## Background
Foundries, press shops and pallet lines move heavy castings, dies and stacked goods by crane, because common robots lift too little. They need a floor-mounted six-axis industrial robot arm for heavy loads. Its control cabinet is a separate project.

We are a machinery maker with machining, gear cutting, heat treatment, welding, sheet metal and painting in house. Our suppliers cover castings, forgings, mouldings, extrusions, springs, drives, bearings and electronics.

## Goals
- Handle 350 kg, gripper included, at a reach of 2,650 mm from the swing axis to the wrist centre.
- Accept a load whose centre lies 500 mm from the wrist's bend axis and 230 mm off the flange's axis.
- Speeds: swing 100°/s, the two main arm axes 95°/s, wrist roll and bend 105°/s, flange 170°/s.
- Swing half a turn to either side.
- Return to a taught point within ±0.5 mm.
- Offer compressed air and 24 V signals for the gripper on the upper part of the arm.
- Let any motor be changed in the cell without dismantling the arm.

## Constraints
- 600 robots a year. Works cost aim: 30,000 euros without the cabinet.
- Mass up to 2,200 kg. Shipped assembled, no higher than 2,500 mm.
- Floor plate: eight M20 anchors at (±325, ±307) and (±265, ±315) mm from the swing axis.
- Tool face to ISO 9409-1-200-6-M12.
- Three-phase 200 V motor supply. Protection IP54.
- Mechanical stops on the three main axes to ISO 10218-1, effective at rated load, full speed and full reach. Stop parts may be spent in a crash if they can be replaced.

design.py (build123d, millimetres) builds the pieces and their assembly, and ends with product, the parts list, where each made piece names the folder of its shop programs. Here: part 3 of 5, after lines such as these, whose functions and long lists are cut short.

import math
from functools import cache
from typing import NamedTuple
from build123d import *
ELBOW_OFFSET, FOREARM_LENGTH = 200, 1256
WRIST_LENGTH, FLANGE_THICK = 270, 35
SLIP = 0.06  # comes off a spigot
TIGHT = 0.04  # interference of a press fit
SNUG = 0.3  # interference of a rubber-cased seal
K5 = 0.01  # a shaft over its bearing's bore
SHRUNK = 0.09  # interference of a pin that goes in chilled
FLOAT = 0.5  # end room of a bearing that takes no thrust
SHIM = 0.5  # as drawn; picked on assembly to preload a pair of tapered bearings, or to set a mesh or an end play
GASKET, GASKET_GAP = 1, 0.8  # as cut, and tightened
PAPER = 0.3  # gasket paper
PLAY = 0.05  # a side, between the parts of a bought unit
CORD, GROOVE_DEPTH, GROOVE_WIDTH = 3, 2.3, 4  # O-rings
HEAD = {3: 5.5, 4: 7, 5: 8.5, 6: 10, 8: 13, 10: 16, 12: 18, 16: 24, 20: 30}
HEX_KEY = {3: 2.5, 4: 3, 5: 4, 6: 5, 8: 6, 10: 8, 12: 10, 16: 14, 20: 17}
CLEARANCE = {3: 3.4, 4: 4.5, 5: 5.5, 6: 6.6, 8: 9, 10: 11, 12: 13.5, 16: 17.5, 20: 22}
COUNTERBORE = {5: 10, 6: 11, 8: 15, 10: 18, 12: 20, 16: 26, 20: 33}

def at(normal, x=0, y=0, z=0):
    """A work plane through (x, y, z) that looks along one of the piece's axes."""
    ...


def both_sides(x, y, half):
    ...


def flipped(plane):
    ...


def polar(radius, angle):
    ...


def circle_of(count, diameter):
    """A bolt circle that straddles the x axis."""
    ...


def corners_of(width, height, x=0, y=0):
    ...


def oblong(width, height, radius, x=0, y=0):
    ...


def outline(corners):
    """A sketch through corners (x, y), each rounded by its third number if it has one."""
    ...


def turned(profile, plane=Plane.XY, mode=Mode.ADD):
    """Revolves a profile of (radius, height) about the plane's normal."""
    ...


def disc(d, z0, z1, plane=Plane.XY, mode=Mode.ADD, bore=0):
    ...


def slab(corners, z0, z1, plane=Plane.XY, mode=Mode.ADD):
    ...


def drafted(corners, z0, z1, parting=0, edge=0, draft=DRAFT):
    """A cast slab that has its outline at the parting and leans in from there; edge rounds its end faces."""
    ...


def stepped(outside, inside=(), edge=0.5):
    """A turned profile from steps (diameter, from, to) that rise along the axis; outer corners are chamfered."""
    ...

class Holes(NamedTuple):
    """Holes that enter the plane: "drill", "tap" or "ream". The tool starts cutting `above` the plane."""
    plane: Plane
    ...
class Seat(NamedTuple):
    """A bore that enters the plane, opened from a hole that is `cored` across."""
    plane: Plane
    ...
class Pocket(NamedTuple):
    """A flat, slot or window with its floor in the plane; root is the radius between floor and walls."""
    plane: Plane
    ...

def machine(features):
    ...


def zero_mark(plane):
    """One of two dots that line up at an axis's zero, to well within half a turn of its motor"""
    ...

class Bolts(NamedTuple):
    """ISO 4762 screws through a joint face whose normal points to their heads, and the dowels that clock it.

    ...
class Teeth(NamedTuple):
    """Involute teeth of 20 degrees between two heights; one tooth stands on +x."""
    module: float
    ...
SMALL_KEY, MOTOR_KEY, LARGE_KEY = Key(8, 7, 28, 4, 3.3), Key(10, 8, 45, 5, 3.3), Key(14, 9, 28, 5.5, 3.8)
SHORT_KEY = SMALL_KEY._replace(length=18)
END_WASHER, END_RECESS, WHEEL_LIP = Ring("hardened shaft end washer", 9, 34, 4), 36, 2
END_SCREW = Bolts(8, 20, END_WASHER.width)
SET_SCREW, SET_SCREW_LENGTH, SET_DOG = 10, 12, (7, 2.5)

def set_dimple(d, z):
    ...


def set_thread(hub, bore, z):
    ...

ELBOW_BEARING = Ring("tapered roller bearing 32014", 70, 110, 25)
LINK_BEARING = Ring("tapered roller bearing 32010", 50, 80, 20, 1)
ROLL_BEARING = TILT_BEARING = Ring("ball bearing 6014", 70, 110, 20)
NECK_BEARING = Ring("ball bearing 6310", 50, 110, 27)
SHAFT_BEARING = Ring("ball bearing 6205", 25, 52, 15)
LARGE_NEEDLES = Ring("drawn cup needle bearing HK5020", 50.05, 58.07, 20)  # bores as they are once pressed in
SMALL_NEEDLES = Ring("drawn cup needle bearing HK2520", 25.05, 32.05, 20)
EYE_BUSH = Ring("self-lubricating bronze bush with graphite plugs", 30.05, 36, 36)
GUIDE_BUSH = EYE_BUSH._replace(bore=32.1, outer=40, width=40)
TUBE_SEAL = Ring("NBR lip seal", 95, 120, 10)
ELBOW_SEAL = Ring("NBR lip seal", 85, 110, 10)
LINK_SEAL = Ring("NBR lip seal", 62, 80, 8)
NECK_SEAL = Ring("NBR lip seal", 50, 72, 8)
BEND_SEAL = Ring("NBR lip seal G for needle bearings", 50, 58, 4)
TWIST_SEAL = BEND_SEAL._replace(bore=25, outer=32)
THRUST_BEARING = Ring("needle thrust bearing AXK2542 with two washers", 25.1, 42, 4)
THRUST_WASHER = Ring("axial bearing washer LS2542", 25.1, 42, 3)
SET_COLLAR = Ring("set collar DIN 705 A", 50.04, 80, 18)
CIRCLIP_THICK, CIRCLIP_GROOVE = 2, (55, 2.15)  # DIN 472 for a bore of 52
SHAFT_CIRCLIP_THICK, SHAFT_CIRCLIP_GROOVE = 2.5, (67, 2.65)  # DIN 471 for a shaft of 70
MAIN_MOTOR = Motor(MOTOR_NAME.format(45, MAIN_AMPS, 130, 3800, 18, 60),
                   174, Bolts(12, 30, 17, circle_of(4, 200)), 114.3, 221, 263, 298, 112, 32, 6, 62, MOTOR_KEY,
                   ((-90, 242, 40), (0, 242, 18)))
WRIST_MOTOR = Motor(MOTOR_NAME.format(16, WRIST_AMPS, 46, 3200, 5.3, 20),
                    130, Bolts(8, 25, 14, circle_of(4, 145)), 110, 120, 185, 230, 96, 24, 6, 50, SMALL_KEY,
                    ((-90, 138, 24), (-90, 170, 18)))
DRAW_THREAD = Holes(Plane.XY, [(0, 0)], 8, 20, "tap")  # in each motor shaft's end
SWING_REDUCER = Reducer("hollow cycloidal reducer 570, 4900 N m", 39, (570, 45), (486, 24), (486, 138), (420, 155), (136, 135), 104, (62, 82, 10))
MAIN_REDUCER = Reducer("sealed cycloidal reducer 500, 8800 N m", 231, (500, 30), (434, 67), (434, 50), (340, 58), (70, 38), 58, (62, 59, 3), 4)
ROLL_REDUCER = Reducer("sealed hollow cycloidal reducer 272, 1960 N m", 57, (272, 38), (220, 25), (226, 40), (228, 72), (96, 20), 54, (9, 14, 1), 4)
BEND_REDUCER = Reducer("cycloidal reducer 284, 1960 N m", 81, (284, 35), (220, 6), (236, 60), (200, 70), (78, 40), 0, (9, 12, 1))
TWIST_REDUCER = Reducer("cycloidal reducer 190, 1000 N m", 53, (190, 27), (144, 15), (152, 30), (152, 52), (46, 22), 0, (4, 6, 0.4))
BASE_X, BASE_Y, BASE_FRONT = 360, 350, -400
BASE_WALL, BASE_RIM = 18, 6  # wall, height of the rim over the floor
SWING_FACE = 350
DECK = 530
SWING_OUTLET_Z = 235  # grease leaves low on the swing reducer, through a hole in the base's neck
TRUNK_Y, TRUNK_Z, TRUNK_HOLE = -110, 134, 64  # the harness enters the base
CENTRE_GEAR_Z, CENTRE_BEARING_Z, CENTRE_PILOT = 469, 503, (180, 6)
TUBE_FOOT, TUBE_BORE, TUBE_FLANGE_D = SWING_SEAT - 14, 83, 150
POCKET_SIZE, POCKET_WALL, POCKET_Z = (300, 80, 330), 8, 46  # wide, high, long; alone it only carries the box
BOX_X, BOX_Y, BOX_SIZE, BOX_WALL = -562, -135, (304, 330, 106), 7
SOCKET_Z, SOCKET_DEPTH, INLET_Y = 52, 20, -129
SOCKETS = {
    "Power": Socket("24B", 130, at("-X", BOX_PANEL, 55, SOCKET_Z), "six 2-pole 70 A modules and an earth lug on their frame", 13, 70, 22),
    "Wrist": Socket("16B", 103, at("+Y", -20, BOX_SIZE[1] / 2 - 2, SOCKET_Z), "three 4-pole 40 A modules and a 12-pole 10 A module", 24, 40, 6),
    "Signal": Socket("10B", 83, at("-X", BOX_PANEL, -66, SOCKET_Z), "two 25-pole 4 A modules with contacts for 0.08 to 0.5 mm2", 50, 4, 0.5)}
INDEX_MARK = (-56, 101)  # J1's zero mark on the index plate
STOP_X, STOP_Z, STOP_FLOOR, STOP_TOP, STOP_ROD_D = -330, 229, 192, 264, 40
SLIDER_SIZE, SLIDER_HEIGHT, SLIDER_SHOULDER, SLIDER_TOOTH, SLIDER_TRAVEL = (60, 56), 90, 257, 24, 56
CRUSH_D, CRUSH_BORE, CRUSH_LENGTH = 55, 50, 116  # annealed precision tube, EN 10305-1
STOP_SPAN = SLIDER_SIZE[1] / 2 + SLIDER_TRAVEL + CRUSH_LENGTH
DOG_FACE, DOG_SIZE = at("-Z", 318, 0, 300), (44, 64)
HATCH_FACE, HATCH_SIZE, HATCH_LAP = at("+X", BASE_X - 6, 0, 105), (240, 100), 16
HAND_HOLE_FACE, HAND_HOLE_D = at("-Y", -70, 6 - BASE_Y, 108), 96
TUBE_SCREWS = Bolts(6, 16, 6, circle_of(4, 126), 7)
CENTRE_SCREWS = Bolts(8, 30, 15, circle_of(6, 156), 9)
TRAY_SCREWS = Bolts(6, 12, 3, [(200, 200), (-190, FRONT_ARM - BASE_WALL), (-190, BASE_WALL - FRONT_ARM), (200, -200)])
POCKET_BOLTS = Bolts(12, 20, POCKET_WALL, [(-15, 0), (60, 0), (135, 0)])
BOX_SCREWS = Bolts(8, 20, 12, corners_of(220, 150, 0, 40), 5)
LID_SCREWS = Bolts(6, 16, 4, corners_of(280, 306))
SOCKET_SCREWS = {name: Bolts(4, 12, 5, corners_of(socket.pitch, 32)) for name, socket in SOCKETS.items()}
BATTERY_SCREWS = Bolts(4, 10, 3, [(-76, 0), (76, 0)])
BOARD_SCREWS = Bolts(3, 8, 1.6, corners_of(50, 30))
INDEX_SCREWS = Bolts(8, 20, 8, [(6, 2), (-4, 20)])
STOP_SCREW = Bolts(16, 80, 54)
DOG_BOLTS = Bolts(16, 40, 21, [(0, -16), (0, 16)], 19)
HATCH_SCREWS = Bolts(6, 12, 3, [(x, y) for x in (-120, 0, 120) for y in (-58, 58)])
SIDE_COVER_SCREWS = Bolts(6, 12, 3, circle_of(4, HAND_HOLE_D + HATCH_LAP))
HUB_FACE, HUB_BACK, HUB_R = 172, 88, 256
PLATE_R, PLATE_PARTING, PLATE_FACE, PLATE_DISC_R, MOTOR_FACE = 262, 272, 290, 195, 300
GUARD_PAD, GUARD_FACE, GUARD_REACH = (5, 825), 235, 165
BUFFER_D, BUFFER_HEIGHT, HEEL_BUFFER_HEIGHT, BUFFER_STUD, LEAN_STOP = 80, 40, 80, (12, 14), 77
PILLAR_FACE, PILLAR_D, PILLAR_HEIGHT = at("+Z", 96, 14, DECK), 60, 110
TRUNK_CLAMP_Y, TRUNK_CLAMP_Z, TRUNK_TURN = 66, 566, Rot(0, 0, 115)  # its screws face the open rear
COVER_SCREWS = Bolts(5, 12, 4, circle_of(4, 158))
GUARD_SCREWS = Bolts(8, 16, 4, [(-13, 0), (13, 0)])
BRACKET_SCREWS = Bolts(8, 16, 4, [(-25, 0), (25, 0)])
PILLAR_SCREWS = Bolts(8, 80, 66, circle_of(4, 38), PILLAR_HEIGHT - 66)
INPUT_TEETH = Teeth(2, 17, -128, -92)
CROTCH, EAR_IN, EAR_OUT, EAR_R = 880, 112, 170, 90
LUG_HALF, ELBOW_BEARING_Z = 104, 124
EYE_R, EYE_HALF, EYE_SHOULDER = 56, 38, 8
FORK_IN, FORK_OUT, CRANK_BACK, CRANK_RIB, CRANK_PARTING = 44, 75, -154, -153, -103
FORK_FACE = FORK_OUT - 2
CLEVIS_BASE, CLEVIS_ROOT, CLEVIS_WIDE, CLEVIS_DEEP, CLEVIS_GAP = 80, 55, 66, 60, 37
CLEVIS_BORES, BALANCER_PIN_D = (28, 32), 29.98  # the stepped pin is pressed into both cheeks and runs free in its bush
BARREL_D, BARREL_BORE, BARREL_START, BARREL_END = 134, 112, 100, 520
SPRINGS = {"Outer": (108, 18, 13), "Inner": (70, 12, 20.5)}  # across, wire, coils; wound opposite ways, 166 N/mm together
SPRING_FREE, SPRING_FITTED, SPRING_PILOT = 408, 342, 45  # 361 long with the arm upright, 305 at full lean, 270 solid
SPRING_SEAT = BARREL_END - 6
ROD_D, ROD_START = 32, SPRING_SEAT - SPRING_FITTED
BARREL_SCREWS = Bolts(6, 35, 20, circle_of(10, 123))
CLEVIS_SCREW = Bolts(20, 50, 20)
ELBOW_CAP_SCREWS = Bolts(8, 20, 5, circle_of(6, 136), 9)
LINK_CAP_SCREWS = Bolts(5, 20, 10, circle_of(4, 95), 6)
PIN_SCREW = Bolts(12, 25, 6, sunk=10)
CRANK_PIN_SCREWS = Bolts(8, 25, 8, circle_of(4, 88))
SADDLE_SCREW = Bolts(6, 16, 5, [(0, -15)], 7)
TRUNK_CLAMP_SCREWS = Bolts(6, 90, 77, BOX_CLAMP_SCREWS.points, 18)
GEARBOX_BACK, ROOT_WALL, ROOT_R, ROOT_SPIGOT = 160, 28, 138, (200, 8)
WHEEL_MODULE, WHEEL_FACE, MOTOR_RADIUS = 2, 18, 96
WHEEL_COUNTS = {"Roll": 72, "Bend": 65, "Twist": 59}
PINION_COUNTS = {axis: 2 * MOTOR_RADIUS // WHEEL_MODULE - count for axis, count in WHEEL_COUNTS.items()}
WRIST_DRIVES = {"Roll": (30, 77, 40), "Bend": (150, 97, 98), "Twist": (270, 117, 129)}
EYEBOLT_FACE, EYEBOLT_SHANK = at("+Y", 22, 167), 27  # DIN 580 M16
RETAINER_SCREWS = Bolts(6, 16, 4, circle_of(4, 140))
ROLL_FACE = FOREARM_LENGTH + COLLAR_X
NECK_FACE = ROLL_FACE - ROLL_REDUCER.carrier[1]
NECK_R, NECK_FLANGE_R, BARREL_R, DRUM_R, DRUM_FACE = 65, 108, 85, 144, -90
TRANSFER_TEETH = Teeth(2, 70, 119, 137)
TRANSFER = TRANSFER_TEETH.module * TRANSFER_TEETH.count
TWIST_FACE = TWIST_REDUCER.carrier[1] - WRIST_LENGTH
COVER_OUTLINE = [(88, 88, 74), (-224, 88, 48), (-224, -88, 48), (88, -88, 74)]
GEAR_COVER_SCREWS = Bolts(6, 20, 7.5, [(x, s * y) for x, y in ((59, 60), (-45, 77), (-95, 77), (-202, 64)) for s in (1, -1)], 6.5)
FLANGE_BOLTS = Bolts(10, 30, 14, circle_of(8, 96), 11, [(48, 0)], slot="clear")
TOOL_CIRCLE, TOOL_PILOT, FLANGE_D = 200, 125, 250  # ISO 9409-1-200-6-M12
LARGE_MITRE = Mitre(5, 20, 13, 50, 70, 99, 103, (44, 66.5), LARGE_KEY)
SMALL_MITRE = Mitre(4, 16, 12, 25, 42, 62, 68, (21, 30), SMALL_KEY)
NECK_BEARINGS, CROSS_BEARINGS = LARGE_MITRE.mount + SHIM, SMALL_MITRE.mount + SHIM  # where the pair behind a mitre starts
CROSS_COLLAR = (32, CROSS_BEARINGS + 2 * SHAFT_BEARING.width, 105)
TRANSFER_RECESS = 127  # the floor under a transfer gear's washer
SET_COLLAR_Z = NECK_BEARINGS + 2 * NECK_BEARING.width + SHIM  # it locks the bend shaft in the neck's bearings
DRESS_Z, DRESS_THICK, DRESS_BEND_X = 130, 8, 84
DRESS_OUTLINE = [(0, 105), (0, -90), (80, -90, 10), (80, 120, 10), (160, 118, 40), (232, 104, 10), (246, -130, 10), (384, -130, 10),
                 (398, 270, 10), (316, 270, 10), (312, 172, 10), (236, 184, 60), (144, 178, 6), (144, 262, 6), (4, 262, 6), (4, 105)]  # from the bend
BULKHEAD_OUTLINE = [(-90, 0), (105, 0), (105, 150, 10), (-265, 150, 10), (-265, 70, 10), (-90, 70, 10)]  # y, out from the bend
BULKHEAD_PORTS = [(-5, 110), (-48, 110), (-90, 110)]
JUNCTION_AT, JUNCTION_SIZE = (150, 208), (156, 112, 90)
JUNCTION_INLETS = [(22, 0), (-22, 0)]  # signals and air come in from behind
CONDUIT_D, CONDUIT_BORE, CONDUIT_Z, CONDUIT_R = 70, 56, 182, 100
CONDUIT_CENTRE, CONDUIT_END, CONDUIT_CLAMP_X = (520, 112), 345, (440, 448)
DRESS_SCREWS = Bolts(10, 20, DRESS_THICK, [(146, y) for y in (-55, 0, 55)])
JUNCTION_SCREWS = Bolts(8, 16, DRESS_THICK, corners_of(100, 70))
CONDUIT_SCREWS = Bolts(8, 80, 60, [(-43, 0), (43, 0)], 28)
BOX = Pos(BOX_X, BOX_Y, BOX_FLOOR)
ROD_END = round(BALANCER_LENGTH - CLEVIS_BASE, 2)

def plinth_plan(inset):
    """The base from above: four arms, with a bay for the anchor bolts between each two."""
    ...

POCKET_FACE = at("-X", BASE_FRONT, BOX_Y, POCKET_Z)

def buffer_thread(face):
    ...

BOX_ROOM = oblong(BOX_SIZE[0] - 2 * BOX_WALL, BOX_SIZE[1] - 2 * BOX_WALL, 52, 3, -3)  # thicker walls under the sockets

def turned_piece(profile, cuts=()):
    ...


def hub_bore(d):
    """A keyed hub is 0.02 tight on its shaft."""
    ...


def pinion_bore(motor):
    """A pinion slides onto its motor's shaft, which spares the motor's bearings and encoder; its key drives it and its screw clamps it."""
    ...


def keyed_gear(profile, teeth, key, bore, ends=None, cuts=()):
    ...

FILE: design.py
def socket_pinion(motor, teeth, neck, socket):
    """Profile of a pinion whose screw clamps its socket's floor to the end of a motor's shaft, in the motor's coordinates."""
    mouth, floor = -motor.shoulder - 1, -motor.shaft_end
    shank = [(neck, teeth.z1, floor - 8), (socket, floor - 8, mouth)] if neck < socket else [(socket, teeth.z1, mouth)]
    steps = [(socket, floor - 8, teeth.z0)] * (teeth.z0 > floor) + [(teeth.tip, teeth.z0, teeth.z1), *shank]
    return stepped(steps, [(CLEARANCE[DRAW_THREAD.d], steps[0][1], floor), (pinion_bore(motor), floor, mouth)])


INPUT_PINION = socket_pinion(MAIN_MOTOR, INPUT_TEETH, 28, 52)


def make_input_pinion():
    return keyed_gear(INPUT_PINION, INPUT_TEETH, MAIN_MOTOR.key, MAIN_MOTOR.shaft_d)


def wrist_pinion_teeth(axis):
    z = WRIST_DRIVES[axis][1] - GEARBOX_BACK
    return Teeth(WHEEL_MODULE, PINION_COUNTS[axis], z, z + WHEEL_FACE)


def wrist_pinion(axis):
    return socket_pinion(WRIST_MOTOR, wrist_pinion_teeth(axis), 42, 42)


def pinion_screw(axis):
    grip = round(-WRIST_MOTOR.shaft_end - min(z for _, z in wrist_pinion(axis)))
    return Bolts(DRAW_THREAD.d, grip + 12, grip)


def wrist_pinion_piece(axis):
    return keyed_gear(wrist_pinion(axis), wrist_pinion_teeth(axis), WRIST_MOTOR.key, WRIST_MOTOR.shaft_d)


def make_roll_pinion():
    return wrist_pinion_piece("Roll")


def make_bend_pinion():
    return wrist_pinion_piece("Bend")


def make_twist_pinion():
    return wrist_pinion_piece("Twist")


def wheel_teeth(axis):
    x = WRIST_DRIVES[axis][1]
    return Teeth(WHEEL_MODULE, WHEEL_COUNTS[axis], x, x + WHEEL_FACE)


ROLL_END, BEND_END, TWIST_END = (end for _, _, end in WRIST_DRIVES.values())
BEND_NEEDLES_X = ROLL_END + BEND_SEAL.width
BELL_X = BEND_NEEDLES_X + LARGE_NEEDLES.width
THRUST_X = BEND_END + WHEEL_LIP + THRUST_WASHER.width
# Each wheel's hub (diameter, from), and its bores (diameter, from) beyond the shoulder that its shaft ends on.
# The roll wheel holds the bend shaft's seal and needle bearing there, clear of its own press fit, and reaches over the bend wheel's hub.
# The bend wheel's shoulder lies between its shaft's end and the thrust bearing, so the twist shaft's screws hold that wheel too.
WHEEL_HUBS = {"Roll": ((92, ROOT_SPIGOT[1]), [(BEND_SEAL.outer, ROLL_END), (76, BELL_X)]),
              "Bend": ((LARGE_MITRE.hub, BELL_X + 2), [(30, BEND_END), (THRUST_WASHER.outer + 2, BEND_END + WHEEL_LIP)]),
              "Twist": ((SMALL_MITRE.hub, THRUST_X + THRUST_BEARING.width + SHIM),
                        [(SMALL_MITRE.lip[0], TWIST_END), (END_RECESS, TWIST_END + WHEEL_LIP)])}


def wrist_wheel(axis):
    teeth, ((hub, start), beyond) = wheel_teeth(axis), WHEEL_HUBS[axis]
    bores = [(hub_bore(SHAFTS[axis].d), start), *beyond, (0, teeth.z1)]
    return stepped([(hub, start, teeth.z0), (teeth.tip, teeth.z0, teeth.z1)], [(d, z0, z1) for (d, z0), (_, z1) in zip(bores, bores[1:])])


def wheel_keyway(axis):
    """The roll and bend wheels' stop at the shoulder, short of the seats of seal and thrust washer."""
    return None if axis == "Twist" else (WHEEL_HUBS[axis][0][1], WRIST_DRIVES[axis][2])


def wrist_wheel_piece(axis, cuts=()):
    return keyed_gear(wrist_wheel(axis), wheel_teeth(axis), SHAFTS[axis].key, SHAFTS[axis].d, wheel_keyway(axis), cuts)

def make_roll_wheel():
    return wrist_wheel_piece("Roll", ROLL_WHEEL_CUTS)


def make_bend_wheel():
    return wrist_wheel_piece("Bend")


def make_twist_wheel():
    return wrist_wheel_piece("Twist")


TRANSFER_GEAR = stepped([(SMALL_MITRE.hub, CROSS_COLLAR[2], TRANSFER_TEETH.z0), (TRANSFER_TEETH.tip, TRANSFER_TEETH.z0, TRANSFER_TEETH.z1)],
                        [(hub_bore(SHAFT_BEARING.bore), CROSS_COLLAR[2], TRANSFER_RECESS), (END_RECESS, TRANSFER_RECESS, TRANSFER_TEETH.z1)])


def make_transfer_gear():
    return keyed_gear(TRANSFER_GEAR, TRANSFER_TEETH, SMALL_KEY, SHAFT_BEARING.bore)


def mitre_blank(gear):
    tip, root, bore, (lip, stop) = gear.on_heel(gear.module), gear.on_heel(gear.gap[0][0]), hub_bore(gear.bore) / 2, gear.lip
    front, dish, crown, back = round(tip.Z * gear.toe, 1), gear.dish, gear.crown / 2, round(root.Z + 1.5, 1)
    toe = front * tip.X / tip.Z
    return [(bore, stop), (lip / 2, stop), (lip / 2, dish), (toe - 1 + front - dish, dish), (toe - 1, front), (toe, front),
            (crown, crown * tip.Z / tip.X), (crown, tip.X + tip.Z - crown), (tip.X + tip.Z - back, back), (gear.hub / 2, back),
            (gear.hub / 2, gear.mount - 1), (gear.hub / 2 - 1, gear.mount), (bore + 0.5, gear.mount), (bore, gear.mount - 0.5)]


def mitre_piece(gear, cuts=()):
    right, left = ([gear.on_heel(height, side * half) for height, half in gear.gap] for side in (1, -1))
    gap = Wire([Edge.make_three_point_arc(*right), Edge.make_line(right[2], left[2]),
                Edge.make_three_point_arc(*left), Edge.make_line(left[0], right[0])])
    flute = Solid.make_loft([gap.transform_geometry(Matrix([[k, 0, 0, 0], [0, k, 0, 0], [0, 0, k, 0]])) for k in (0.4, 1.1)], ruled=True)
    with BuildPart() as part:
        turned(mitre_blank(gear))
        with PolarLocations(0, gear.count, 180 / gear.count):
            add(flute, mode=Mode.SUBTRACT)
        gear.key.keyway(gear.bore, 0, gear.mount)
        machine(cuts)
    return part.part


LARGE_MITRE_CUTS = [set_thread(LARGE_MITRE.hub, LARGE_MITRE.bore, LARGE_MITRE.set_screw_z)]


def make_large_mitre():
    return mitre_piece(LARGE_MITRE, LARGE_MITRE_CUTS)


def make_small_mitre():
    return mitre_piece(SMALL_MITRE)


class Shaft(NamedTuple):
    """A ground bar or tube along z with a key (key, z) near each end. Needles and seals run on its induction-hardened land (from, to)
    and sit in its seats (diameter, from, to); a circlip sits in its groove (diameter, from, to).
    A bar is tapped at both ends; a tube has dimples for set screws."""
    d: float
    bore: float
    z0: float
    z1: float
    keys: tuple
    land: tuple = ()
    seats: tuple = ()
    dimples: tuple = ()
    groove: tuple = ()

    @property
    def key(self):
        """The key of its spur gear."""
        return self.keys[1][0]

    @property
    def keyseats(self):
        return [key.seat(self.d, z) for key, z in self.keys]

    @property
    def holes(self):
        ends = [] if self.bore else [at("-Z", z=self.z0), at("+Z", z=self.z1)]
        return [*[cut for end in ends for cut in END_SCREW.tapped(end)], *[set_dimple(self.d, z) for z in self.dimples]]


def hub_middle(axis):
    return (WHEEL_HUBS[axis][0][1] + WRIST_DRIVES[axis][2]) / 2


def long_shaft(axis, d, bore, z0, first_key, wheel_key, land=(), seats=(), dimples=(), groove=()):
    """A drive shaft of the wrist, measured from the wrist's centre."""
    keys = (first_key, (wheel_key, FOREARM_LENGTH + hub_middle(axis)))
    return Shaft(d, bore, z0, FOREARM_LENGTH + WRIST_DRIVES[axis][2], keys, land, seats, dimples, groove)


# Each end of the bend shaft holds two needle bearings and, behind them, a seal. The twist shaft then spans 1116 mm
# and whirls above 2400 rpm; it runs to 1500
NEEDLE_SEAT = 100
NEEDLE_SEATS = [(z, z + NEEDLE_SEAT) for z in (LARGE_MITRE.lip[1], FOREARM_LENGTH + BEND_END - NEEDLE_SEAT)]
NEEDLE_DEPTHS = (NEEDLE_SEAT - TWIST_SEAL.width - SMALL_NEEDLES.width, 0)
# The roll bearing alone locates its shaft, between a circlip and the wheel's hub. The shaft's front end and its key
# float in the bore and keyway of the reducer's input
ROLL_BORE_DEPTH, ROLL_KEYWAY_DEPTH, ROLL_FLOAT = 15, 10, 2
ROLL_BEARING_X = ROOT_SPIGOT[1] - ROLL_BEARING.width
ROLL_GROOVE = (SHAFT_CIRCLIP_GROOVE[0], FOREARM_LENGTH + ROLL_BEARING_X - SHAFT_CIRCLIP_GROOVE[1], FOREARM_LENGTH + ROLL_BEARING_X)
SHAFTS = {"Roll": long_shaft("Roll", ROLL_BEARING.bore, ROLL_REDUCER.hollow, ROLL_FACE - ROLL_BORE_DEPTH + ROLL_FLOAT,
                             (LARGE_KEY, ROLL_FACE - ROLL_KEYWAY_DEPTH + ROLL_FLOAT + LARGE_KEY.length / 2), LARGE_KEY,
                             dimples=(FOREARM_LENGTH + hub_middle("Roll"),), groove=ROLL_GROOVE),  # a tube takes a low key
          "Bend": long_shaft("Bend", LARGE_MITRE.bore, 31, LARGE_MITRE.lip[1], (LARGE_KEY, LARGE_MITRE.key_z), LARGE_KEY,
                             (FOREARM_LENGTH + ROLL_END, FOREARM_LENGTH + BELL_X), [(TWIST_SEAL.outer, *seat) for seat in NEEDLE_SEATS],
                             (LARGE_MITRE.set_screw_z, SET_COLLAR_Z + SET_COLLAR.width / 2)),
          "Twist": long_shaft("Twist", SMALL_MITRE.bore, 0, SMALL_MITRE.lip[1], (SMALL_KEY, SMALL_MITRE.key_z), SHORT_KEY,
                              (NEEDLE_SEATS[0][0], NEEDLE_SEATS[1][1])),
          "Cross": Shaft(SHAFT_BEARING.bore, 0, SMALL_MITRE.lip[1] + FLOAT, TRANSFER_RECESS - FLOAT,
                         ((SMALL_KEY, SMALL_MITRE.key_z), (SHORT_KEY, (CROSS_COLLAR[2] + TRANSFER_RECESS - FLOAT) / 2)))}
ROLL_WHEEL_CUTS = [set_thread(WHEEL_HUBS["Roll"][0][0], ROLL_BEARING.bore, hub_middle("Roll"))]
CROSS_SHAFT = stepped([(SHAFT_BEARING.bore + K5, SHAFTS["Cross"].z0, CROSS_COLLAR[1]), CROSS_COLLAR,
                       (SHAFT_BEARING.bore + K5, CROSS_COLLAR[2], SHAFTS["Cross"].z1)], edge=0.4)


def shaft_piece(shaft):
    with BuildPart() as part:
        turned(stepped([(shaft.d + K5, shaft.z0, shaft.z1)], edge=0.4))
        for step in [(shaft.bore, shaft.z0, shaft.z1), *shaft.seats] if shaft.bore else []:
            disc(*step, mode=Mode.SUBTRACT)
        if shaft.groove:
            disc(shaft.d + 1, *shaft.groove[1:], mode=Mode.SUBTRACT, bore=shaft.groove[0])
        machine(shaft.keyseats + shaft.holes)
    return part.part


def make_roll_shaft():
    return shaft_piece(SHAFTS["Roll"])


def make_bend_shaft():
    return shaft_piece(SHAFTS["Bend"])


def make_twist_shaft():
    return shaft_piece(SHAFTS["Twist"])


def make_cross_shaft():
    return turned_piece(CROSS_SHAFT, SHAFTS["Cross"].keyseats + SHAFTS["Cross"].holes)


NECK_SLEEVE_ENDS = (NECK_BEARINGS + 2 * NECK_BEARING.width, NECK_FACE)
NECK_SLEEVE = stepped([(NECK_BEARING.outer - 0.3, *NECK_SLEEVE_ENDS)], [(96, *NECK_SLEEVE_ENDS)])


def make_neck_sleeve():
    return turned_piece(NECK_SLEEVE)


# ---------------------------------------------------------------- pins, caps and other turned pieces
TUBE_LAND, TUBE_TOP = DECK - 14, DECK + 6
TUBE_COLLAR = TUBE_FOOT + TUBE_SCREWS.grip + TUBE_SCREWS.sunk
TUBE_FLANGE = stepped([(TUBE_FLANGE_D - 0.2, TUBE_FOOT, TUBE_COLLAR)],
                      [(TUBE_SEAL.bore + 2 * GROOVE_WIDTH, TUBE_FOOT, TUBE_FOOT + GROOVE_DEPTH),
                       (TUBE_SEAL.bore - 2 * TIGHT, TUBE_FOOT + GROOVE_DEPTH, TUBE_COLLAR)])
TUBE_FLANGE_CUTS = TUBE_SCREWS.clear(at("+Z", z=TUBE_FOOT))


def make_tube_flange():
    return turned_piece(TUBE_FLANGE, TUBE_FLANGE_CUTS)


def make_cable_tube():
    with BuildPart() as part:
        turned(stepped([(TUBE_SEAL.bore, TUBE_FOOT, TUBE_TOP)], [(TUBE_BORE, TUBE_FOOT, TUBE_TOP)], 0.4))
        disc(TUBE_SEAL.bore + 1, TUBE_COLLAR, TUBE_LAND, bore=TUBE_BORE)
    return part.part


ELBOW_PIN_END = ELBOW_BEARING_Z + ELBOW_BEARING.width
ELBOW_PIN = stepped([(ELBOW_BEARING.bore + TIGHT, -ELBOW_PIN_END, ELBOW_PIN_END)], edge=1)
ELBOW_SPACER = stepped([(ELBOW_SEAL.bore, LUG_HALF, ELBOW_BEARING_Z)], [(ELBOW_BEARING.bore + 0.2, LUG_HALF, ELBOW_BEARING_Z)])
ELBOW_CAP = stepped([(ELBOW_BEARING.outer - SLIP, ELBOW_PIN_END + SHIM, EAR_OUT), (164, EAR_OUT, EAR_OUT + 14)],
                    [(98, ELBOW_PIN_END + SHIM, EAR_OUT - 4), (0, EAR_OUT - 4, EAR_OUT + 14)], 1)
CAP_PORT = at("+Z", z=EAR_OUT + 14)  # grease goes in behind the bearing and out under its seal's lip
ELBOW_CAP_CUTS = [*ELBOW_CAP_SCREWS.clear(at("+Z", z=EAR_OUT)), Holes(CAP_PORT, [(0, 0)], 6, 16, "tap")]


def make_elbow_pin():
    return turned_piece(ELBOW_PIN)


def make_elbow_spacer():
    return turned_piece(ELBOW_SPACER)


def make_elbow_cap():
    return turned_piece(ELBOW_CAP, ELBOW_CAP_CUTS)


EYE_RINGS = EYE_SHOULDER + LINK_BEARING.width  # outer faces of the bearings in a link's eye
CRANK_PIN_PROFILE = stepped([(104, CRANK_BACK - CRANK_PIN_SCREWS.grip, CRANK_BACK), (LINK_SEAL.bore + SHRUNK, CRANK_BACK, -EYE_RINGS),
                             (LINK_BEARING.bore + TIGHT, -EYE_RINGS, EYE_RINGS - SHIM)], edge=1)
CRANK_PIN_CUTS = PIN_SCREW.tapped(at("+Z", z=EYE_RINGS - SHIM)) + CRANK_PIN_SCREWS.clear(at("-Z", z=CRANK_BACK))
# The tail pin's head and its sleeve's flange lie outside the fork, so the pin's screw holds both in it
TAIL_HEAD_D, TAIL_END = 72, FORK_FACE + 5
TAIL_PIN_PROFILE = stepped([(LINK_BEARING.bore + TIGHT, SHIM - TAIL_END, EYE_RINGS), (LINK_SEAL.bore + TIGHT, EYE_RINGS, FORK_FACE),
                            (TAIL_HEAD_D, FORK_FACE, TAIL_END)], edge=1)
TAIL_PIN_CUTS = PIN_SCREW.tapped(at("-Z", z=SHIM - TAIL_END))
TAIL_SLEEVE_FITS = (LINK_BEARING.bore + TIGHT + 0.03, LINK_SEAL.bore + TIGHT / 2)
TAIL_SLEEVE = stepped([(TAIL_HEAD_D, -TAIL_END, -FORK_FACE - 0.2), (TAIL_SLEEVE_FITS[1], -FORK_FACE - 0.2, -EYE_RINGS)],
                      [(TAIL_SLEEVE_FITS[0], -TAIL_END, -EYE_RINGS)])
PIN_WASHER_THICK = PIN_SCREW.grip + PIN_SCREW.sunk  # its rim takes the thrust of the tapered bearings
PIN_WASHER = stepped([(61, 0, PIN_WASHER_THICK)],
                     [(CLEARANCE[PIN_SCREW.size], 0, PIN_SCREW.grip), (COUNTERBORE[PIN_SCREW.size], PIN_SCREW.grip, PIN_WASHER_THICK)])
LINK_CAP = stepped([(LINK_BEARING.outer - SLIP, EYE_HALF - 6, EYE_HALF), (2 * EYE_R, EYE_HALF, EYE_HALF + 16)],
                   [(70, EYE_HALF - 6, EYE_HALF + 9), (0, EYE_HALF + 9, EYE_HALF + 16)], 1)
LINK_CAP_CUTS = LINK_CAP_SCREWS.clear(at("+Z", z=EYE_HALF))


def make_crank_pin():
    """The overhung seat meets its shoulder in the largest fillet that the bearing clears"""
    with BuildPart() as part:
        turned(CRANK_PIN_PROFILE)
        fillet(part.edges().sort_by_distance((0, LINK_BEARING.bore / 2, -EYE_RINGS))[0], LINK_BEARING.corner)
        machine(CRANK_PIN_CUTS)
    return part.part


def make_tail_pin():
    return turned_piece(TAIL_PIN_PROFILE, TAIL_PIN_CUTS)


def make_tail_sleeve():
    return turned_piece(TAIL_SLEEVE)


def make_pin_washer():
    return turned_piece(PIN_WASHER)


def make_link_cap():
    return turned_piece(LINK_CAP, LINK_CAP_CUTS)


# The tool face follows ISO 9409-1-200-6-M12
FLANGE_RECESS = FLANGE_BOLTS.grip + FLANGE_BOLTS.sunk
FLANGE_SEAT = TWIST_REDUCER.carrier[0] / 2
TOOL_FLANGE = [(25, 0), (FLANGE_SEAT, 0), (FLANGE_SEAT, -13), (FLANGE_SEAT + 1, -14), (91, -14), (92, -13), (92, 0), (112, 15),
               (FLANGE_D / 2 - 1, 15), (FLANGE_D / 2, 16), (FLANGE_D / 2, FLANGE_THICK - 1), (FLANGE_D / 2 - 1, FLANGE_THICK),
               (TOOL_PILOT / 2 + 1, FLANGE_THICK), (TOOL_PILOT / 2, FLANGE_THICK - 1), (TOOL_PILOT / 2, FLANGE_RECESS), (25, FLANGE_RECESS)]
TOOL_FLANGE_CUTS = [*FLANGE_BOLTS.clear(Plane.XY), Holes(at("+Z", z=FLANGE_THICK), circle_of(6, TOOL_CIRCLE), 12, 18, "tap"),
                    Holes(at("+Z", z=FLANGE_THICK), [(TOOL_CIRCLE / 2, 0)], 12, 12, "ream")]
FLANGE_MARK = zero_mark(at("+X", 92, 0, -7))


def make_tool_flange():
    return turned_piece(TOOL_FLANGE, [*TOOL_FLANGE_CUTS, FLANGE_MARK])


# ---------------------------------------------------------------- stops
BUFFER_PILLAR = stepped([(PILLAR_D, 0, PILLAR_HEIGHT)], edge=1)
BUFFER_PILLAR_CUTS = [*PILLAR_SCREWS.clear(Plane.XY), buffer_thread(at("+Z", z=PILLAR_HEIGHT))]
STOP_ROD = stepped([(STOP_ROD_D - 0.2, -STOP_SPAN, STOP_SPAN)], edge=0.4)
STOP_ROD_CUTS = [cut for face in both_sides(0, 0, STOP_SPAN) for cut in STOP_SCREW.tapped(face)]
SLIDER_SOLE = STOP_FLOOR + 0.3 - STOP_Z  # rides over the base and keeps the slider upright
SLIDER_HEIGHTS = (SLIDER_SOLE, SLIDER_SOLE + SLIDER_HEIGHT)
STOP_SLIDER_CUTS = [
    Seat(at("+Y", 0, SLIDER_SIZE[1] / 2), STOP_ROD_D, SLIDER_SIZE[1] + 0.5),
    *[Pocket(at("+Z", 0, way * (SLIDER_TOOTH / 2 + 20), SLIDER_SHOULDER - STOP_Z), oblong(90, 40, 10.5), 26) for way in (1, -1)]]
SWING_DOG_CUTS = DOG_BOLTS.clear(Plane.XY)


def make_buffer_pillar():
    return turned_piece(BUFFER_PILLAR, BUFFER_PILLAR_CUTS)


def make_crush_tube():
    with BuildPart() as part:
        disc(CRUSH_D, 0, CRUSH_LENGTH, bore=CRUSH_BORE)
    return part.part


def make_stop_rod():
    return turned_piece(STOP_ROD, STOP_ROD_CUTS)


def milled_block(size, heights, cuts=()):
    with BuildPart() as part:
        slab(corners_of(*size), *heights)
        machine(cuts)
    return part.part


def make_stop_slider():
    return milled_block(SLIDER_SIZE, SLIDER_HEIGHTS, STOP_SLIDER_CUTS)


DOG_HEIGHTS = (0, DOG_BOLTS.grip + DOG_BOLTS.sunk)


def make_swing_dog():
    return milled_block(DOG_SIZE, DOG_HEIGHTS, SWING_DOG_CUTS)


# ---------------------------------------------------------------- balancer
BALANCER_HEAD = stepped([(BARREL_D, CLEVIS_BASE, BARREL_START), (BARREL_BORE - 0.6, BARREL_START, BARREL_START + 6),
                         (44, BARREL_START + 6, BARREL_START + 10)])
BALANCER_HEAD_CUTS = [Holes(at("-Z", z=CLEVIS_BASE), [(0, 0)], CLEVIS_SCREW.size, 36, "tap"), *BARREL_SCREWS.clear(at("-Z", z=BARREL_START))]
BALANCER_FOOT = stepped([(SPRING_PILOT, SPRING_SEAT - 18, SPRING_SEAT), (BARREL_BORE - 0.6, SPRING_SEAT, BARREL_END),
                         (BARREL_D, BARREL_END, BARREL_END + 20)],
                        [(35, SPRING_SEAT - 18, BARREL_END + 20 - GUIDE_BUSH.width),
                         (GUIDE_BUSH.outer, BARREL_END + 20 - GUIDE_BUSH.width, BARREL_END + 20)])
BALANCER_FOOT_CUTS = BARREL_SCREWS.clear(at("+Z", z=BARREL_END))
BARREL_CUTS = BARREL_SCREWS.tapped(at("-Z", z=BARREL_START)) + BARREL_SCREWS.tapped(at("+Z", z=BARREL_END))
SPRING_PLATE = stepped([(BARREL_BORE - 2, ROD_START - 14, ROD_START), (SPRING_PILOT, ROD_START, ROD_START + 6)],
                       [(CLEARANCE[CLEVIS_SCREW.size], ROD_START - 14, ROD_START + 6)])
BALANCER_ROD = stepped([(ROD_D, ROD_START + 6, ROD_END)], edge=0.4)
BALANCER_ROD_CUTS = CLEVIS_SCREW.tapped(at("-Z", z=ROD_START + 6)) + CLEVIS_SCREW.tapped(at("+Z", z=ROD_END))
BALANCER_PIN_SEATS = [(CLEVIS_BORES[0] + TIGHT, -CLEVIS_WIDE / 2, -EYE_BUSH.width / 2), (BALANCER_PIN_D, -EYE_BUSH.width / 2, CLEVIS_GAP / 2),
                      (CLEVIS_BORES[1] + TIGHT, CLEVIS_GAP / 2, CLEVIS_WIDE / 2)]
BALANCER_PIN = stepped([*BALANCER_PIN_SEATS, (38, CLEVIS_WIDE / 2, CLEVIS_WIDE / 2 + 3)], edge=0.4)


def make_balancer_head():
    return turned_piece(BALANCER_HEAD, BALANCER_HEAD_CUTS)


def make_balancer_foot():
    return turned_piece(BALANCER_FOOT, BALANCER_FOOT_CUTS)


def make_balancer_barrel():
    with BuildPart() as part:
        disc(BARREL_D, BARREL_START, BARREL_END, bore=BARREL_BORE)
        machine(BARREL_CUTS)
    return part.part


def coil_spring(name):
    d, wire, _ = SPRINGS[name]
    with BuildPart() as part:
        disc(d, 0, SPRING_FITTED, bore=d - 2 * wire)
    return part.part


def make_outer_spring():
    return coil_spring("Outer")


def make_inner_spring():
    return coil_spring("Inner")


def make_spring_plate():
    return turned_piece(SPRING_PLATE)


def make_balancer_rod():
    return turned_piece(BALANCER_ROD, BALANCER_ROD_CUTS)


def make_balancer_pin():
    return turned_piece(BALANCER_PIN)


# ---------------------------------------------------------------- tube and sheet
POCKET_X, POCKET_CORNER = BASE_FRONT - POCKET_SIZE[0] / 2, 16
FORK_POCKET_CUTS = [*POCKET_BOLTS.through(POCKET_FACE),
                    Holes(POCKET_FACE.offset(POCKET_SIZE[0]), POCKET_BOLTS.points, 20, POCKET_WALL + 1),  # for the driver
                    *BOX_SCREWS.tapped(Plane(BOX))]


def make_fork_pocket():
    wide, high, long = POCKET_SIZE
    middle = at("-Y", POCKET_X, BOX_Y, POCKET_Z)
    with BuildPart() as part:
        slab(oblong(wide, high, POCKET_CORNER), -long / 2, long / 2, middle)
        slab(oblong(wide - 2 * POCKET_WALL, high - 2 * POCKET_WALL, POCKET_CORNER - POCKET_WALL), -long, long, middle, Mode.SUBTRACT)
        machine(FORK_POCKET_CUTS)
    return part.part


class Sheet(NamedTuple):
    """A plate on z = 0 with holes (x, y, d). Its edge x = 0 may bend up into a flange, drawn as (y, height past the bend)."""
    thickness: float
    corners: list
    holes: list
    flange: list = []
    flange_holes: list = []
    window: list = []

    @property
    def radius(self):
        return 1.5 * self.thickness

    @property
    def flange_face(self):
        """The inner face of the flange."""
        return at("+X", -self.radius, 0, self.radius + self.thickness)


def holes_for(bolts, x=0, y=0, turn=0):
    places = [(Pos(x, y) * Rot(0, 0, turn) * Pos(*point)).position for point in bolts.points]
    return [(p.X, p.Y, CLEARANCE[bolts.size]) for p in places]


def sheet_piece(sheet):
    t, r = sheet.thickness, sheet.radius
    with BuildPart() as part:
        slab(sheet.corners, 0, t)
        for x, y, d in sheet.holes:
            disc(d, 0, t, at("+Z", x, y), Mode.SUBTRACT)
        if sheet.window:
            slab(sheet.window, 0, t, mode=Mode.SUBTRACT)
        if sheet.flange:
            (y0, _), (y1, _) = sheet.flange[:2]
            revolve(at("+X") * outline(corners_of(y1 - y0, t, (y0 + y1) / 2, t / 2)), Axis((0, 0, r + t), (0, 1, 0)), 90)
            slab(sheet.flange, -t, 0, sheet.flange_face)
            for y, z, d in sheet.flange_holes:
                disc(d, -t, 0, sheet.flange_face.shift_origin(sheet.flange_face.from_local_coords((y, z))), Mode.SUBTRACT)
    return part.part


BOX_LID = Sheet(LID_SCREWS.grip, oblong(BOX_SIZE[0] + 6, BOX_SIZE[1] + 6, 24), holes_for(LID_SCREWS))
LID_GASKET = BOX_LID._replace(thickness=GASKET, window=BOX_ROOM)
COVER_WINDOW = [(76, 76, 75), (-38, 76, 75), (-TRANSFER / 2, 34, 5), (38 - TRANSFER, 76, 75), (-76 - TRANSFER, 76, 75)]
COVER_GASKET = Sheet(PAPER, COVER_OUTLINE, holes_for(GEAR_COVER_SCREWS),
                     window=COVER_WINDOW + [(x, -y, r) for x, y, r in reversed(COVER_WINDOW)])
CABLE_TRAY = Sheet(TRAY_SCREWS.grip, plinth_plan(BASE_WALL + 4), holes_for(TRAY_SCREWS))
BASE_HATCH = Sheet(HATCH_SCREWS.grip, oblong(*[size + 2 * HATCH_LAP for size in HATCH_SIZE], 10), holes_for(HATCH_SCREWS))
SIDE_COVER_D = HAND_HOLE_D + 2 * HATCH_LAP
BEARING_RETAINER = Sheet(RETAINER_SCREWS.grip, oblong(128, 128, 12), [*holes_for(RETAINER_SCREWS), (0, 0, 101)])
INDEX_PLATE = Sheet(INDEX_SCREWS.grip, [(-10, -12, 6), (22, -12, 6), (26, 120, 4), (-98, 112, 4)],
                    holes_for(INDEX_SCREWS) + [(-18, 80, 40), (*INDEX_MARK, 8)])
CABLE_GUARD = Sheet(GUARD_SCREWS.grip, [(0, 85), (0, -25), (188, -25, 10), (188, 85, 10)], holes_for(GUARD_SCREWS, GUARD_REACH),
                    [(-25, 0), (85, 0), (85, 55, 10), (-25, 55, 10)])
TRUNK_BRACKET = Sheet(BRACKET_SCREWS.grip, [(0, 42), (0, -42), (38, -42, 6), (38, 42, 6)], holes_for(BRACKET_SCREWS, 22, 0, 90),
                      [(-42, 0), (42, 0), (42, 38, 6), (-42, 38, 6)], holes_for(TRUNK_CLAMP_SCREWS, 0, TRUNK_CLAMP_Z - DECK - 10))
CONDUIT_CLAMPS = [(x, CONDUIT_CENTRE[1] + side * CONDUIT_R) for x, side in zip(CONDUIT_CLAMP_X, (1, -1))]
DRESS_BRACKET = Sheet(DRESS_THICK, DRESS_OUTLINE,
                      holes_for(DRESS_SCREWS, -DRESS_BEND_X) + holes_for(JUNCTION_SCREWS, JUNCTION_AT[0] - DRESS_BEND_X, JUNCTION_AT[1])
                      + [hole for x, y in CONDUIT_CLAMPS for hole in holes_for(CONDUIT_SCREWS, x - DRESS_BEND_X, y, 90)]
                      + [(JUNCTION_AT[0] - DRESS_BEND_X + x, JUNCTION_AT[1] + y, 28) for x, y in JUNCTION_INLETS],
                      BULKHEAD_OUTLINE, [(*port, 16.5) for port in BULKHEAD_PORTS])


def make_box_lid():
    return sheet_piece(BOX_LID)


def make_lid_gasket():
    return sheet_piece(LID_GASKET)


def make_cover_gasket():
    return sheet_piece(COVER_GASKET)


def make_cable_tray():
    return sheet_piece(CABLE_TRAY)


def make_base_hatch():
    return sheet_piece(BASE_HATCH)


def make_side_cover():
    with BuildPart() as part:
        disc(SIDE_COVER_D, 0, SIDE_COVER_SCREWS.grip)
        machine(SIDE_COVER_SCREWS.clear(Plane.XY))
    return part.part


def make_bearing_retainer():
    return sheet_piece(BEARING_RETAINER)


def make_index_plate():
    return sheet_piece(INDEX_PLATE)


def make_cable_guard():
    return sheet_piece(CABLE_GUARD)


def make_trunk_bracket():
    return sheet_piece(TRUNK_BRACKET)


def make_dress_bracket():
    return sheet_piece(DRESS_BRACKET)


# ---------------------------------------------------------------- encoder cover and battery board
COVER_R, COVER_HEIGHT, COVER_WALL = 95, 42, 3
FLUTE_R, FLUTES = 22, circle_of(4, 186)


def fluted(inset):
    """Round, with a flute for each screw."""
    with BuildSketch() as sketch:
        Circle(COVER_R - inset)
        with Locations(*FLUTES):
            Circle(FLUTE_R + inset, mode=Mode.SUBTRACT)
        fillet([v for v in sketch.vertices() if abs(v.Y) > 1 and math.hypot(v.X, v.Y) > COVER_R - inset - 0.1], 10 - inset)
    return sketch.face()


def fluted_cup(inset):
    with BuildPart() as part:
        loft([fluted(inset), Plane.XY.offset(COVER_HEIGHT - inset) * fluted(inset + 1.5)], ruled=True)
        fillet(part.faces().sort_by(Axis.Z)[-1].edges(), 6 - inset)
    return part.part


def encoder_cover_room():
    return fluted_cup(COVER_WALL)


def encoder_cover_skin():
    with BuildPart() as part:
        add(fluted_cup(0))
        turned([(0, 0), (COVER_R + 1, 0), (COVER_R + 0.9, COVER_SCREWS.grip), (0, COVER_SCREWS.grip)])
        # a flat for the gate
        slab([(COVER_R + 0.5, 0), (COVER_R + 2, 0), (COVER_R + 2, 5), (COVER_R + 0.45, 5)], -20, 20, Plane.XZ, Mode.SUBTRACT)
        machine(COVER_SCREWS.clear(Plane.XY))
    return part.part


def make_encoder_cover():
    with BuildPart() as part:
        add(encoder_cover_skin())
        add(encoder_cover_room(), mode=Mode.SUBTRACT)
    return part.part


BOARD_SIZE, BOARD_HOLE = (60, 40), 3.2


def make_battery_board():
    with BuildPart() as part:
        with BuildSketch():
            Rectangle(*BOARD_SIZE)
            with Locations(*BOARD_SCREWS.points):
                Circle(BOARD_HOLE / 2, mode=Mode.SUBTRACT)
        extrude(amount=BOARD_SCREWS.grip)
    return part.part


# ---------------------------------------------------------------- bought units and standard parts
def octagon(across, radius=4):
    return [(*polar(across / 2 / math.cos(math.pi / 8), 22.5 + 45 * k), radius) for k in range(8)]


def groove(spigot, face=Plane.XY):
    """The O-ring's groove beside a unit's spigot, or round that diameter."""
    disc(spigot + 2 + 2 * GROOVE_WIDTH, 0, GROOVE_DEPTH, face, Mode.SUBTRACT, spigot + 2)


def motor_stator(m):
    with BuildPart() as part:
        slab(oblong(m.square, m.square, m.square / 9), 0, m.bolts.grip)
        slab(octagon(m.square - 2), m.bolts.grip, m.stator_end)
        disc(m.spigot - SLIP, -5, 0)
        groove(m.spigot)
        disc(0.56 * m.square, 24, m.stator_end - 14, mode=Mode.SUBTRACT)
        disc(m.shaft_d + 8 + 2 * PLAY, -5, m.stator_end, mode=Mode.SUBTRACT)
        machine(m.bolts.clear(Plane.XY))
    return part.part

def motor_rotor(m):
    with BuildPart() as part:
        turned(stepped([(m.shaft_d + K5, -m.shaft_end, -m.shoulder), (m.shaft_d + 8, -m.shoulder, 24 + PLAY),
                        (0.56 * m.square - 2, 24 + PLAY, m.stator_end - 14 - PLAY), (m.shaft_d + 8, m.stator_end - 14 - PLAY, m.stator_end + 8),
                        (0.6 * m.square, m.stator_end + 8, m.stator_end + 16), (12, m.stator_end + 16, m.brake_end + 14),
                        (56, m.brake_end + 14, m.brake_end + 16)]))  # shaft, magnets, brake disc, code disc
        machine([m.key.seat(m.shaft_d, m.key_z), draw_thread(m)])
    return part.part


def draw_thread(m):
    return DRAW_THREAD._replace(plane=at("-Z", z=-m.shaft_end))


def motor_brake(m, cuts=()):
    with BuildPart() as part:
        slab(octagon(m.square), m.stator_end, m.brake_end)
        disc(0.6 * m.square + 4, m.stator_end, m.stator_end + 16.3, mode=Mode.SUBTRACT)
        disc(16, m.stator_end, m.brake_end, mode=Mode.SUBTRACT)
        for k, (_, _, d) in enumerate(m.sockets):
            disc(d, -20, 0, m.socket(k))
        machine(cuts)
    return part.part


def motor_encoder(m):
    with BuildPart() as part:
        add(drafted(octagon(m.encoder_d, 14), m.brake_end, m.encoder_end, m.brake_end, 5, 3))
        disc(m.encoder_d - 16, m.brake_end, m.encoder_end - 4, mode=Mode.SUBTRACT)
        disc(m.encoder_d - 14, m.brake_end + 18, m.brake_end + 20)  # the read head's board
    return part.part


def carrier_core(r):
    core = min(r.carrier[0], r.spigot[0] - 24)
    return [(core, r.back_cover - r.spigot[1], 5), (core + 12, 5, r.flange[1] - 5), (core, r.flange[1] - 5, r.body[1] + 1)]


def input_core(r):
    d, end = r.journal
    return [(d, (0 if r.hollow else r.back_cover) - r.spigot[1], end - 16), (d + 8, end - 16, end - 8), (d, end - 8, end)]


def room_for(steps):
    for d, z0, z1 in steps:
        disc(d + 2 * PLAY, z0 - PLAY, z1 + PLAY, mode=Mode.SUBTRACT)


GALLERIES = {SWING_REDUCER: SWING_FACE - SWING_OUTLET_Z, MAIN_REDUCER: -50, ROLL_REDUCER: ROLL_REDUCER.flange[1] / 2}
CASE_PORTS = {SWING_REDUCER: [at("-Y", 0, -SWING_REDUCER.body[0] / 2, GALLERIES[SWING_REDUCER])],
              MAIN_REDUCER: [at("+Y", 0, MAIN_REDUCER.flange[0] / 2, MAIN_REDUCER.flange[1] / 2)],
              ROLL_REDUCER: [at(side, 0, way * ROLL_REDUCER.flange[0] / 2, GALLERIES[ROLL_REDUCER]) for side, way in (("+Y", 1), ("-Y", -1))]}


def case_ports(r):
    return [Holes(port, [(0, 0)], 10, 10, "tap") for port in CASE_PORTS[r]]


def reducer_case(r, cuts):
    gallery = carrier_core(r)[0][0] / 2 + 18
    with BuildPart() as part:
        turned(stepped([(r.spigot[0] - SLIP, -r.spigot[1], 0), (r.flange[0], 0, r.flange[1]), (r.body[0], r.flange[1], r.body[1])], edge=0.8))
        if r is not MAIN_REDUCER:
            groove(r.spigot[0])
        room_for(carrier_core(r) + input_core(r))
        if r in GALLERIES:
            disc(2 * gallery, GALLERIES[r] - 6, GALLERIES[r] + 6, mode=Mode.SUBTRACT)
        for port in CASE_PORTS.get(r, []):
            disc(8, gallery - 6 - abs(port.origin.Y), 0, port, Mode.SUBTRACT)
            if port.origin.Z != GALLERIES[r]:
                disc(10, GALLERIES[r], port.origin.Z + 5, at("+Z", 0, gallery - 4), Mode.SUBTRACT)
        machine(cuts)
    return part.part


CARRIER_SEALS = {SWING_REDUCER: 387, MAIN_REDUCER: 257, ROLL_REDUCER: TWIST_REDUCER.spigot[0]}  # the diameter that its face's O-ring lies round


def reducer_carrier(r, cuts, pilot=None):
    with BuildPart() as part:
        for step in [*carrier_core(r), (r.carrier[0] - SLIP, r.body[1] + 1, r.carrier[1])]:
            disc(*step)
        if pilot:
            disc(pilot[0] - SLIP, 0, pilot[1], r.output)
        if r in CARRIER_SEALS:
            groove(CARRIER_SEALS[r], flipped(r.output))
        room_for(input_core(r))
        if r.hollow:
            disc(r.hollow, 0, r.carrier[1], mode=Mode.SUBTRACT)
        if r is ROLL_REDUCER:
            Seat(r.output, NECK_SEAL.outer, NECK_SEAL.width).cut()
        elif r in GALLERIES:
            y, inlet = r.journal[0] / 2 + 30, r.carrier[1] if r.back_cover else -r.spigot[1]
            disc(20, *sorted((inlet, GALLERIES[r])), at("+Z", 0, y), Mode.SUBTRACT)
            disc(10, y, r.carrier[0], at("+Y", z=GALLERIES[r]), Mode.SUBTRACT)
        machine(cuts)
    return part.part


SLEEVE_FACE = at("-Z", z=SWING_FACE - CENTRE_GEAR_Z - CENTRE_PILOT[1])
STUB_THREAD = END_SCREW.tapped(at("-Z", z=TWIST_FACE + TRANSFER + SMALL_MITRE.lip[1] + FLOAT))


def reducer_input(r):
    """The sleeve, splined hub or keyed stub that takes the drive."""
    with BuildPart() as part:
        for step in input_core(r):
            disc(*step)
        if r is SWING_REDUCER:
            disc(r.journal[0], SLEEVE_FACE.origin.Z, 0)
            disc(CENTRE_PILOT[0] - SLIP, -26, 0, SLEEVE_FACE)
            disc(r.hollow, SLEEVE_FACE.origin.Z, r.journal[1], mode=Mode.SUBTRACT)
            machine(CENTRE_SCREWS.tapped(SLEEVE_FACE))
        elif r is MAIN_REDUCER:
            start = MOTOR_FACE - HUB_FACE + INPUT_TEETH.z0 - 1
            spline = INPUT_TEETH._replace(z0=start, z1=r.journal[1])
            add(scale(turned_piece(stepped([(spline.tip, start, spline.z1)], edge=0.1), [spline]), (1.01, 1.01, 1), mode=Mode.PRIVATE),
                mode=Mode.SUBTRACT)
            disc(spline.module * (spline.count - 0.5), start - 10, spline.z1, mode=Mode.SUBTRACT)
        elif r is ROLL_REDUCER:
            disc(SHAFTS["Roll"].d + SLIP, -r.spigot[1], ROLL_BORE_DEPTH, mode=Mode.SUBTRACT)
            disc(r.hollow, 0, r.journal[1], mode=Mode.SUBTRACT)
            LARGE_KEY.keyway(SHAFTS["Roll"].d, -r.spigot[1], ROLL_KEYWAY_DEPTH)
        else:
            gear, apex = (LARGE_MITRE, DRUM_FACE) if r is BEND_REDUCER else (SMALL_MITRE, TWIST_FACE + TRANSFER)
            shoulder = apex + gear.mount + SHIM
            disc(gear.hub + 20, apex, shoulder, mode=Mode.SUBTRACT)
            disc(gear.hub, shoulder, r.journal[1])
            disc(gear.bore + K5, apex + gear.lip[1] + FLOAT, shoulder)
            gear.key.seat(gear.bore, apex + gear.key_z).cut()
            machine([set_dimple(gear.bore, apex + gear.set_screw_z)] if r is BEND_REDUCER else STUB_THREAD)
    return part.part


@cache
def screw(size, length):
    with BuildPart() as part:
        turned(stepped([(size, -length, 0), (HEAD[size], 0, size)], edge=size / 16))
        with BuildSketch(Plane.XY.offset(size)):
            RegularPolygon(HEX_KEY[size] / 2, 6, major_radius=False)
        extrude(amount=-0.55 * size, mode=Mode.SUBTRACT)
    return part.part


def ring(bore, outer, width):
    return turned_piece(stepped([(outer, 0, width)], [(bore, 0, width)]))


def whole(bearing, oversize=0):
    return ring(bearing.bore, bearing.outer + oversize, bearing.width)


def grommet(hole, length):
    return ring(hole - 8, hole + 2 * SNUG, length)


def races(bearing):
    """Inner ring with its rolling elements, and outer ring."""
    pitch, depth, w = (bearing.bore + bearing.outer) / 2, (bearing.outer - bearing.bore) / 2, bearing.width
    inner = stepped([(pitch - 0.3 * depth, 0, w / 4), (pitch + 0.5 * depth, w / 4, 3 * w / 4), (pitch - 0.3 * depth, 3 * w / 4, w)],
                    [(bearing.bore, 0, w)], bearing.corner)
    outer = stepped([(bearing.outer, 0, w)], [(pitch + 0.3 * depth, 0, w / 4 - 0.02), (pitch + 0.5 * depth + 0.04, w / 4 - 0.02, 3 * w / 4 + 0.02),
                                              (pitch + 0.3 * depth, 3 * w / 4 + 0.02, w)], 0.3)
    return turned_piece(inner), turned_piece(outer)


def o_ring(spigot):
    with BuildPart() as part:
        with Locations((0, 0, GROOVE_DEPTH - CORD / 2)):
            Torus((spigot + 2 + GROOVE_WIDTH) / 2, CORD / 2)
    return part.part


def parallel_key(key):
    with BuildPart() as part:
        with BuildSketch():
            SlotOverall(key.length, key.width - 0.02, rotation=90)
        extrude(amount=key.height)
    return part.part


def fitting(steps, hexagon, bore=0):
    """A turned fitting with a hexagon (across flats, from, to)."""
    with BuildPart() as part:
        turned(stepped(steps, edge=0.3))
        with BuildSketch(Plane.XY.offset(hexagon[1])):
            RegularPolygon(hexagon[0] / 2, 6, major_radius=False)
        extrude(amount=hexagon[2] - hexagon[1])
        if bore:
            disc(bore, steps[0][1], steps[-1][2], mode=Mode.SUBTRACT)
    return part.part


def block_clamp(bolts, bore, height, length=30):
    """A pipe clamp whose bore runs along y at that height. Its two shells are drawn as one"""
    with BuildPart() as part:
        slab(oblong(2 * bolts.points[1][0] + 19, length, 4), 0, bolts.grip + bolts.sunk)
        disc(bore, -length, length, at("+Y", z=height), Mode.SUBTRACT)
        machine(bolts.clear(Plane.XY))
    return part.part


def tie_saddle():
    with BuildPart() as part:
        slab(oblong(18, 32, 3, 0, -8), 0, SADDLE_SCREW.grip + SADDLE_SCREW.sunk)
        slab(corners_of(20, 9), 6, 9, mode=Mode.SUBTRACT)
        machine(SADDLE_SCREW.clear(Plane.XY))
    return part.part


def cable_gland():
    """Its two halves and the potting between the wires are drawn as one ring"""
    return ring(TRUNK_BUNDLE, TRUNK_HOLE + 2 * SNUG, 32)


def stop_buffer(height):
    return turned_piece(stepped([(BUFFER_STUD[0], -BUFFER_STUD[1], 0), (BUFFER_D, 0, height)], edge=2))


def panel_socket(name):
    pitch, bolts = SOCKETS[name].pitch, SOCKET_SCREWS[name]
    with BuildPart() as part:
        slab(oblong(pitch + 10, 43, 4), 0, bolts.grip)
        slab(oblong(pitch - 10, 43, 7), 0, 29)
        slab(oblong(pitch - 24, 34, 7), -SOCKET_DEPTH, 0)
        slab(oblong(pitch - 18, 35, 4), 12, 29, mode=Mode.SUBTRACT)
        machine(bolts.clear(Plane.XY))
    return part.part


def circlip():
    with BuildPart() as part:
        disc(CIRCLIP_GROOVE[0], 0, CIRCLIP_THICK, bore=46)
        slab(corners_of(20, 12, 24), 0, CIRCLIP_THICK, mode=Mode.SUBTRACT)
    return part.part


def shaft_circlip():
    with BuildPart() as part:
        disc(79, 0, SHAFT_CIRCLIP_THICK, bore=SHAFT_CIRCLIP_GROOVE[0])
        slab(corners_of(20, 8, 36), 0, SHAFT_CIRCLIP_THICK, mode=Mode.SUBTRACT)
    return part.part


def screw_plug():
    with BuildPart() as part:
        turned(stepped([(10, -8, 0)]))
        with BuildSketch():
            RegularPolygon(2.5, 6, major_radius=False)
        extrude(amount=-4, mode=Mode.SUBTRACT)
    return part.part


def set_screw():
    """Its dog point lies below z = 0."""
    top = SET_SCREW_LENGTH - SET_DOG[1]
    with BuildPart() as part:
        turned(stepped([(SET_DOG[0] - 0.1, -SET_DOG[1], 0.2), (SET_SCREW, 0.2, top)]))
        with BuildSketch(Plane.XY.offset(top)):
            RegularPolygon(2.5, 6, major_radius=False)
        extrude(amount=-4, mode=Mode.SUBTRACT)
    return part.part


SET_COLLAR_THREAD = [set_thread(SET_COLLAR.outer, SET_COLLAR.bore, SET_COLLAR.width / 2)]


def set_collar():
    with BuildPart() as part:
        add(whole(SET_COLLAR))
        machine(SET_COLLAR_THREAD)
    return part.part


def battery_holder():
    with BuildPart() as part:
        slab(oblong(164, 72, 4), 0, BATTERY_SCREWS.grip)
        slab(oblong(140, 72, 3), 0, 24)
        for k in range(4):
            disc(33, -31, 31, at("+Y", 34 * (k - 1.5), 0, 20))
        machine(BATTERY_SCREWS.clear(Plane.XY))
    return part.part


def eyebolt():
    with BuildPart() as part:
        turned(stepped([(16, -EYEBOLT_SHANK, 0), (35, 0, 8)]))
        with Locations(at("+Y", z=31)):
            Torus(24.5, 7)
    return part.part


JUNCTION_THREADS = JUNCTION_SCREWS.tapped(at("-Z"))
JUNCTION_PORT = at("+X", JUNCTION_SIZE[0] / 2, CONDUIT_CLAMPS[0][1] - JUNCTION_AT[1], CONDUIT_Z - DRESS_Z - DRESS_THICK)


def junction_box():
    wide, high, deep = JUNCTION_SIZE
    with BuildPart() as part:
        slab(oblong(wide, high, 8), 0, deep - 12)
        add(drafted(oblong(wide + 2, high + 2, 9), deep - 12, deep, deep - 12, 3))
        slab(oblong(wide - 8, high - 8, 4), 20, deep - 4, mode=Mode.SUBTRACT)
        for y in (-25, 25):
            disc(24, 0, 26, at("-X", -wide / 2, y, deep / 2))
        machine(JUNCTION_THREADS)
    return part.part


def conduit_clamp(half, length):
    with BuildPart() as part:
        add(block_clamp(CONDUIT_SCREWS, CONDUIT_D - 6, JUNCTION_PORT.origin.Z, length))
        slab(corners_of(120, 120), -0.5, 0.5, at("+Z", z=JUNCTION_PORT.origin.Z), Mode.SUBTRACT)
        split(bisect_by=at("+Z", z=JUNCTION_PORT.origin.Z), keep=half)
    return part.part
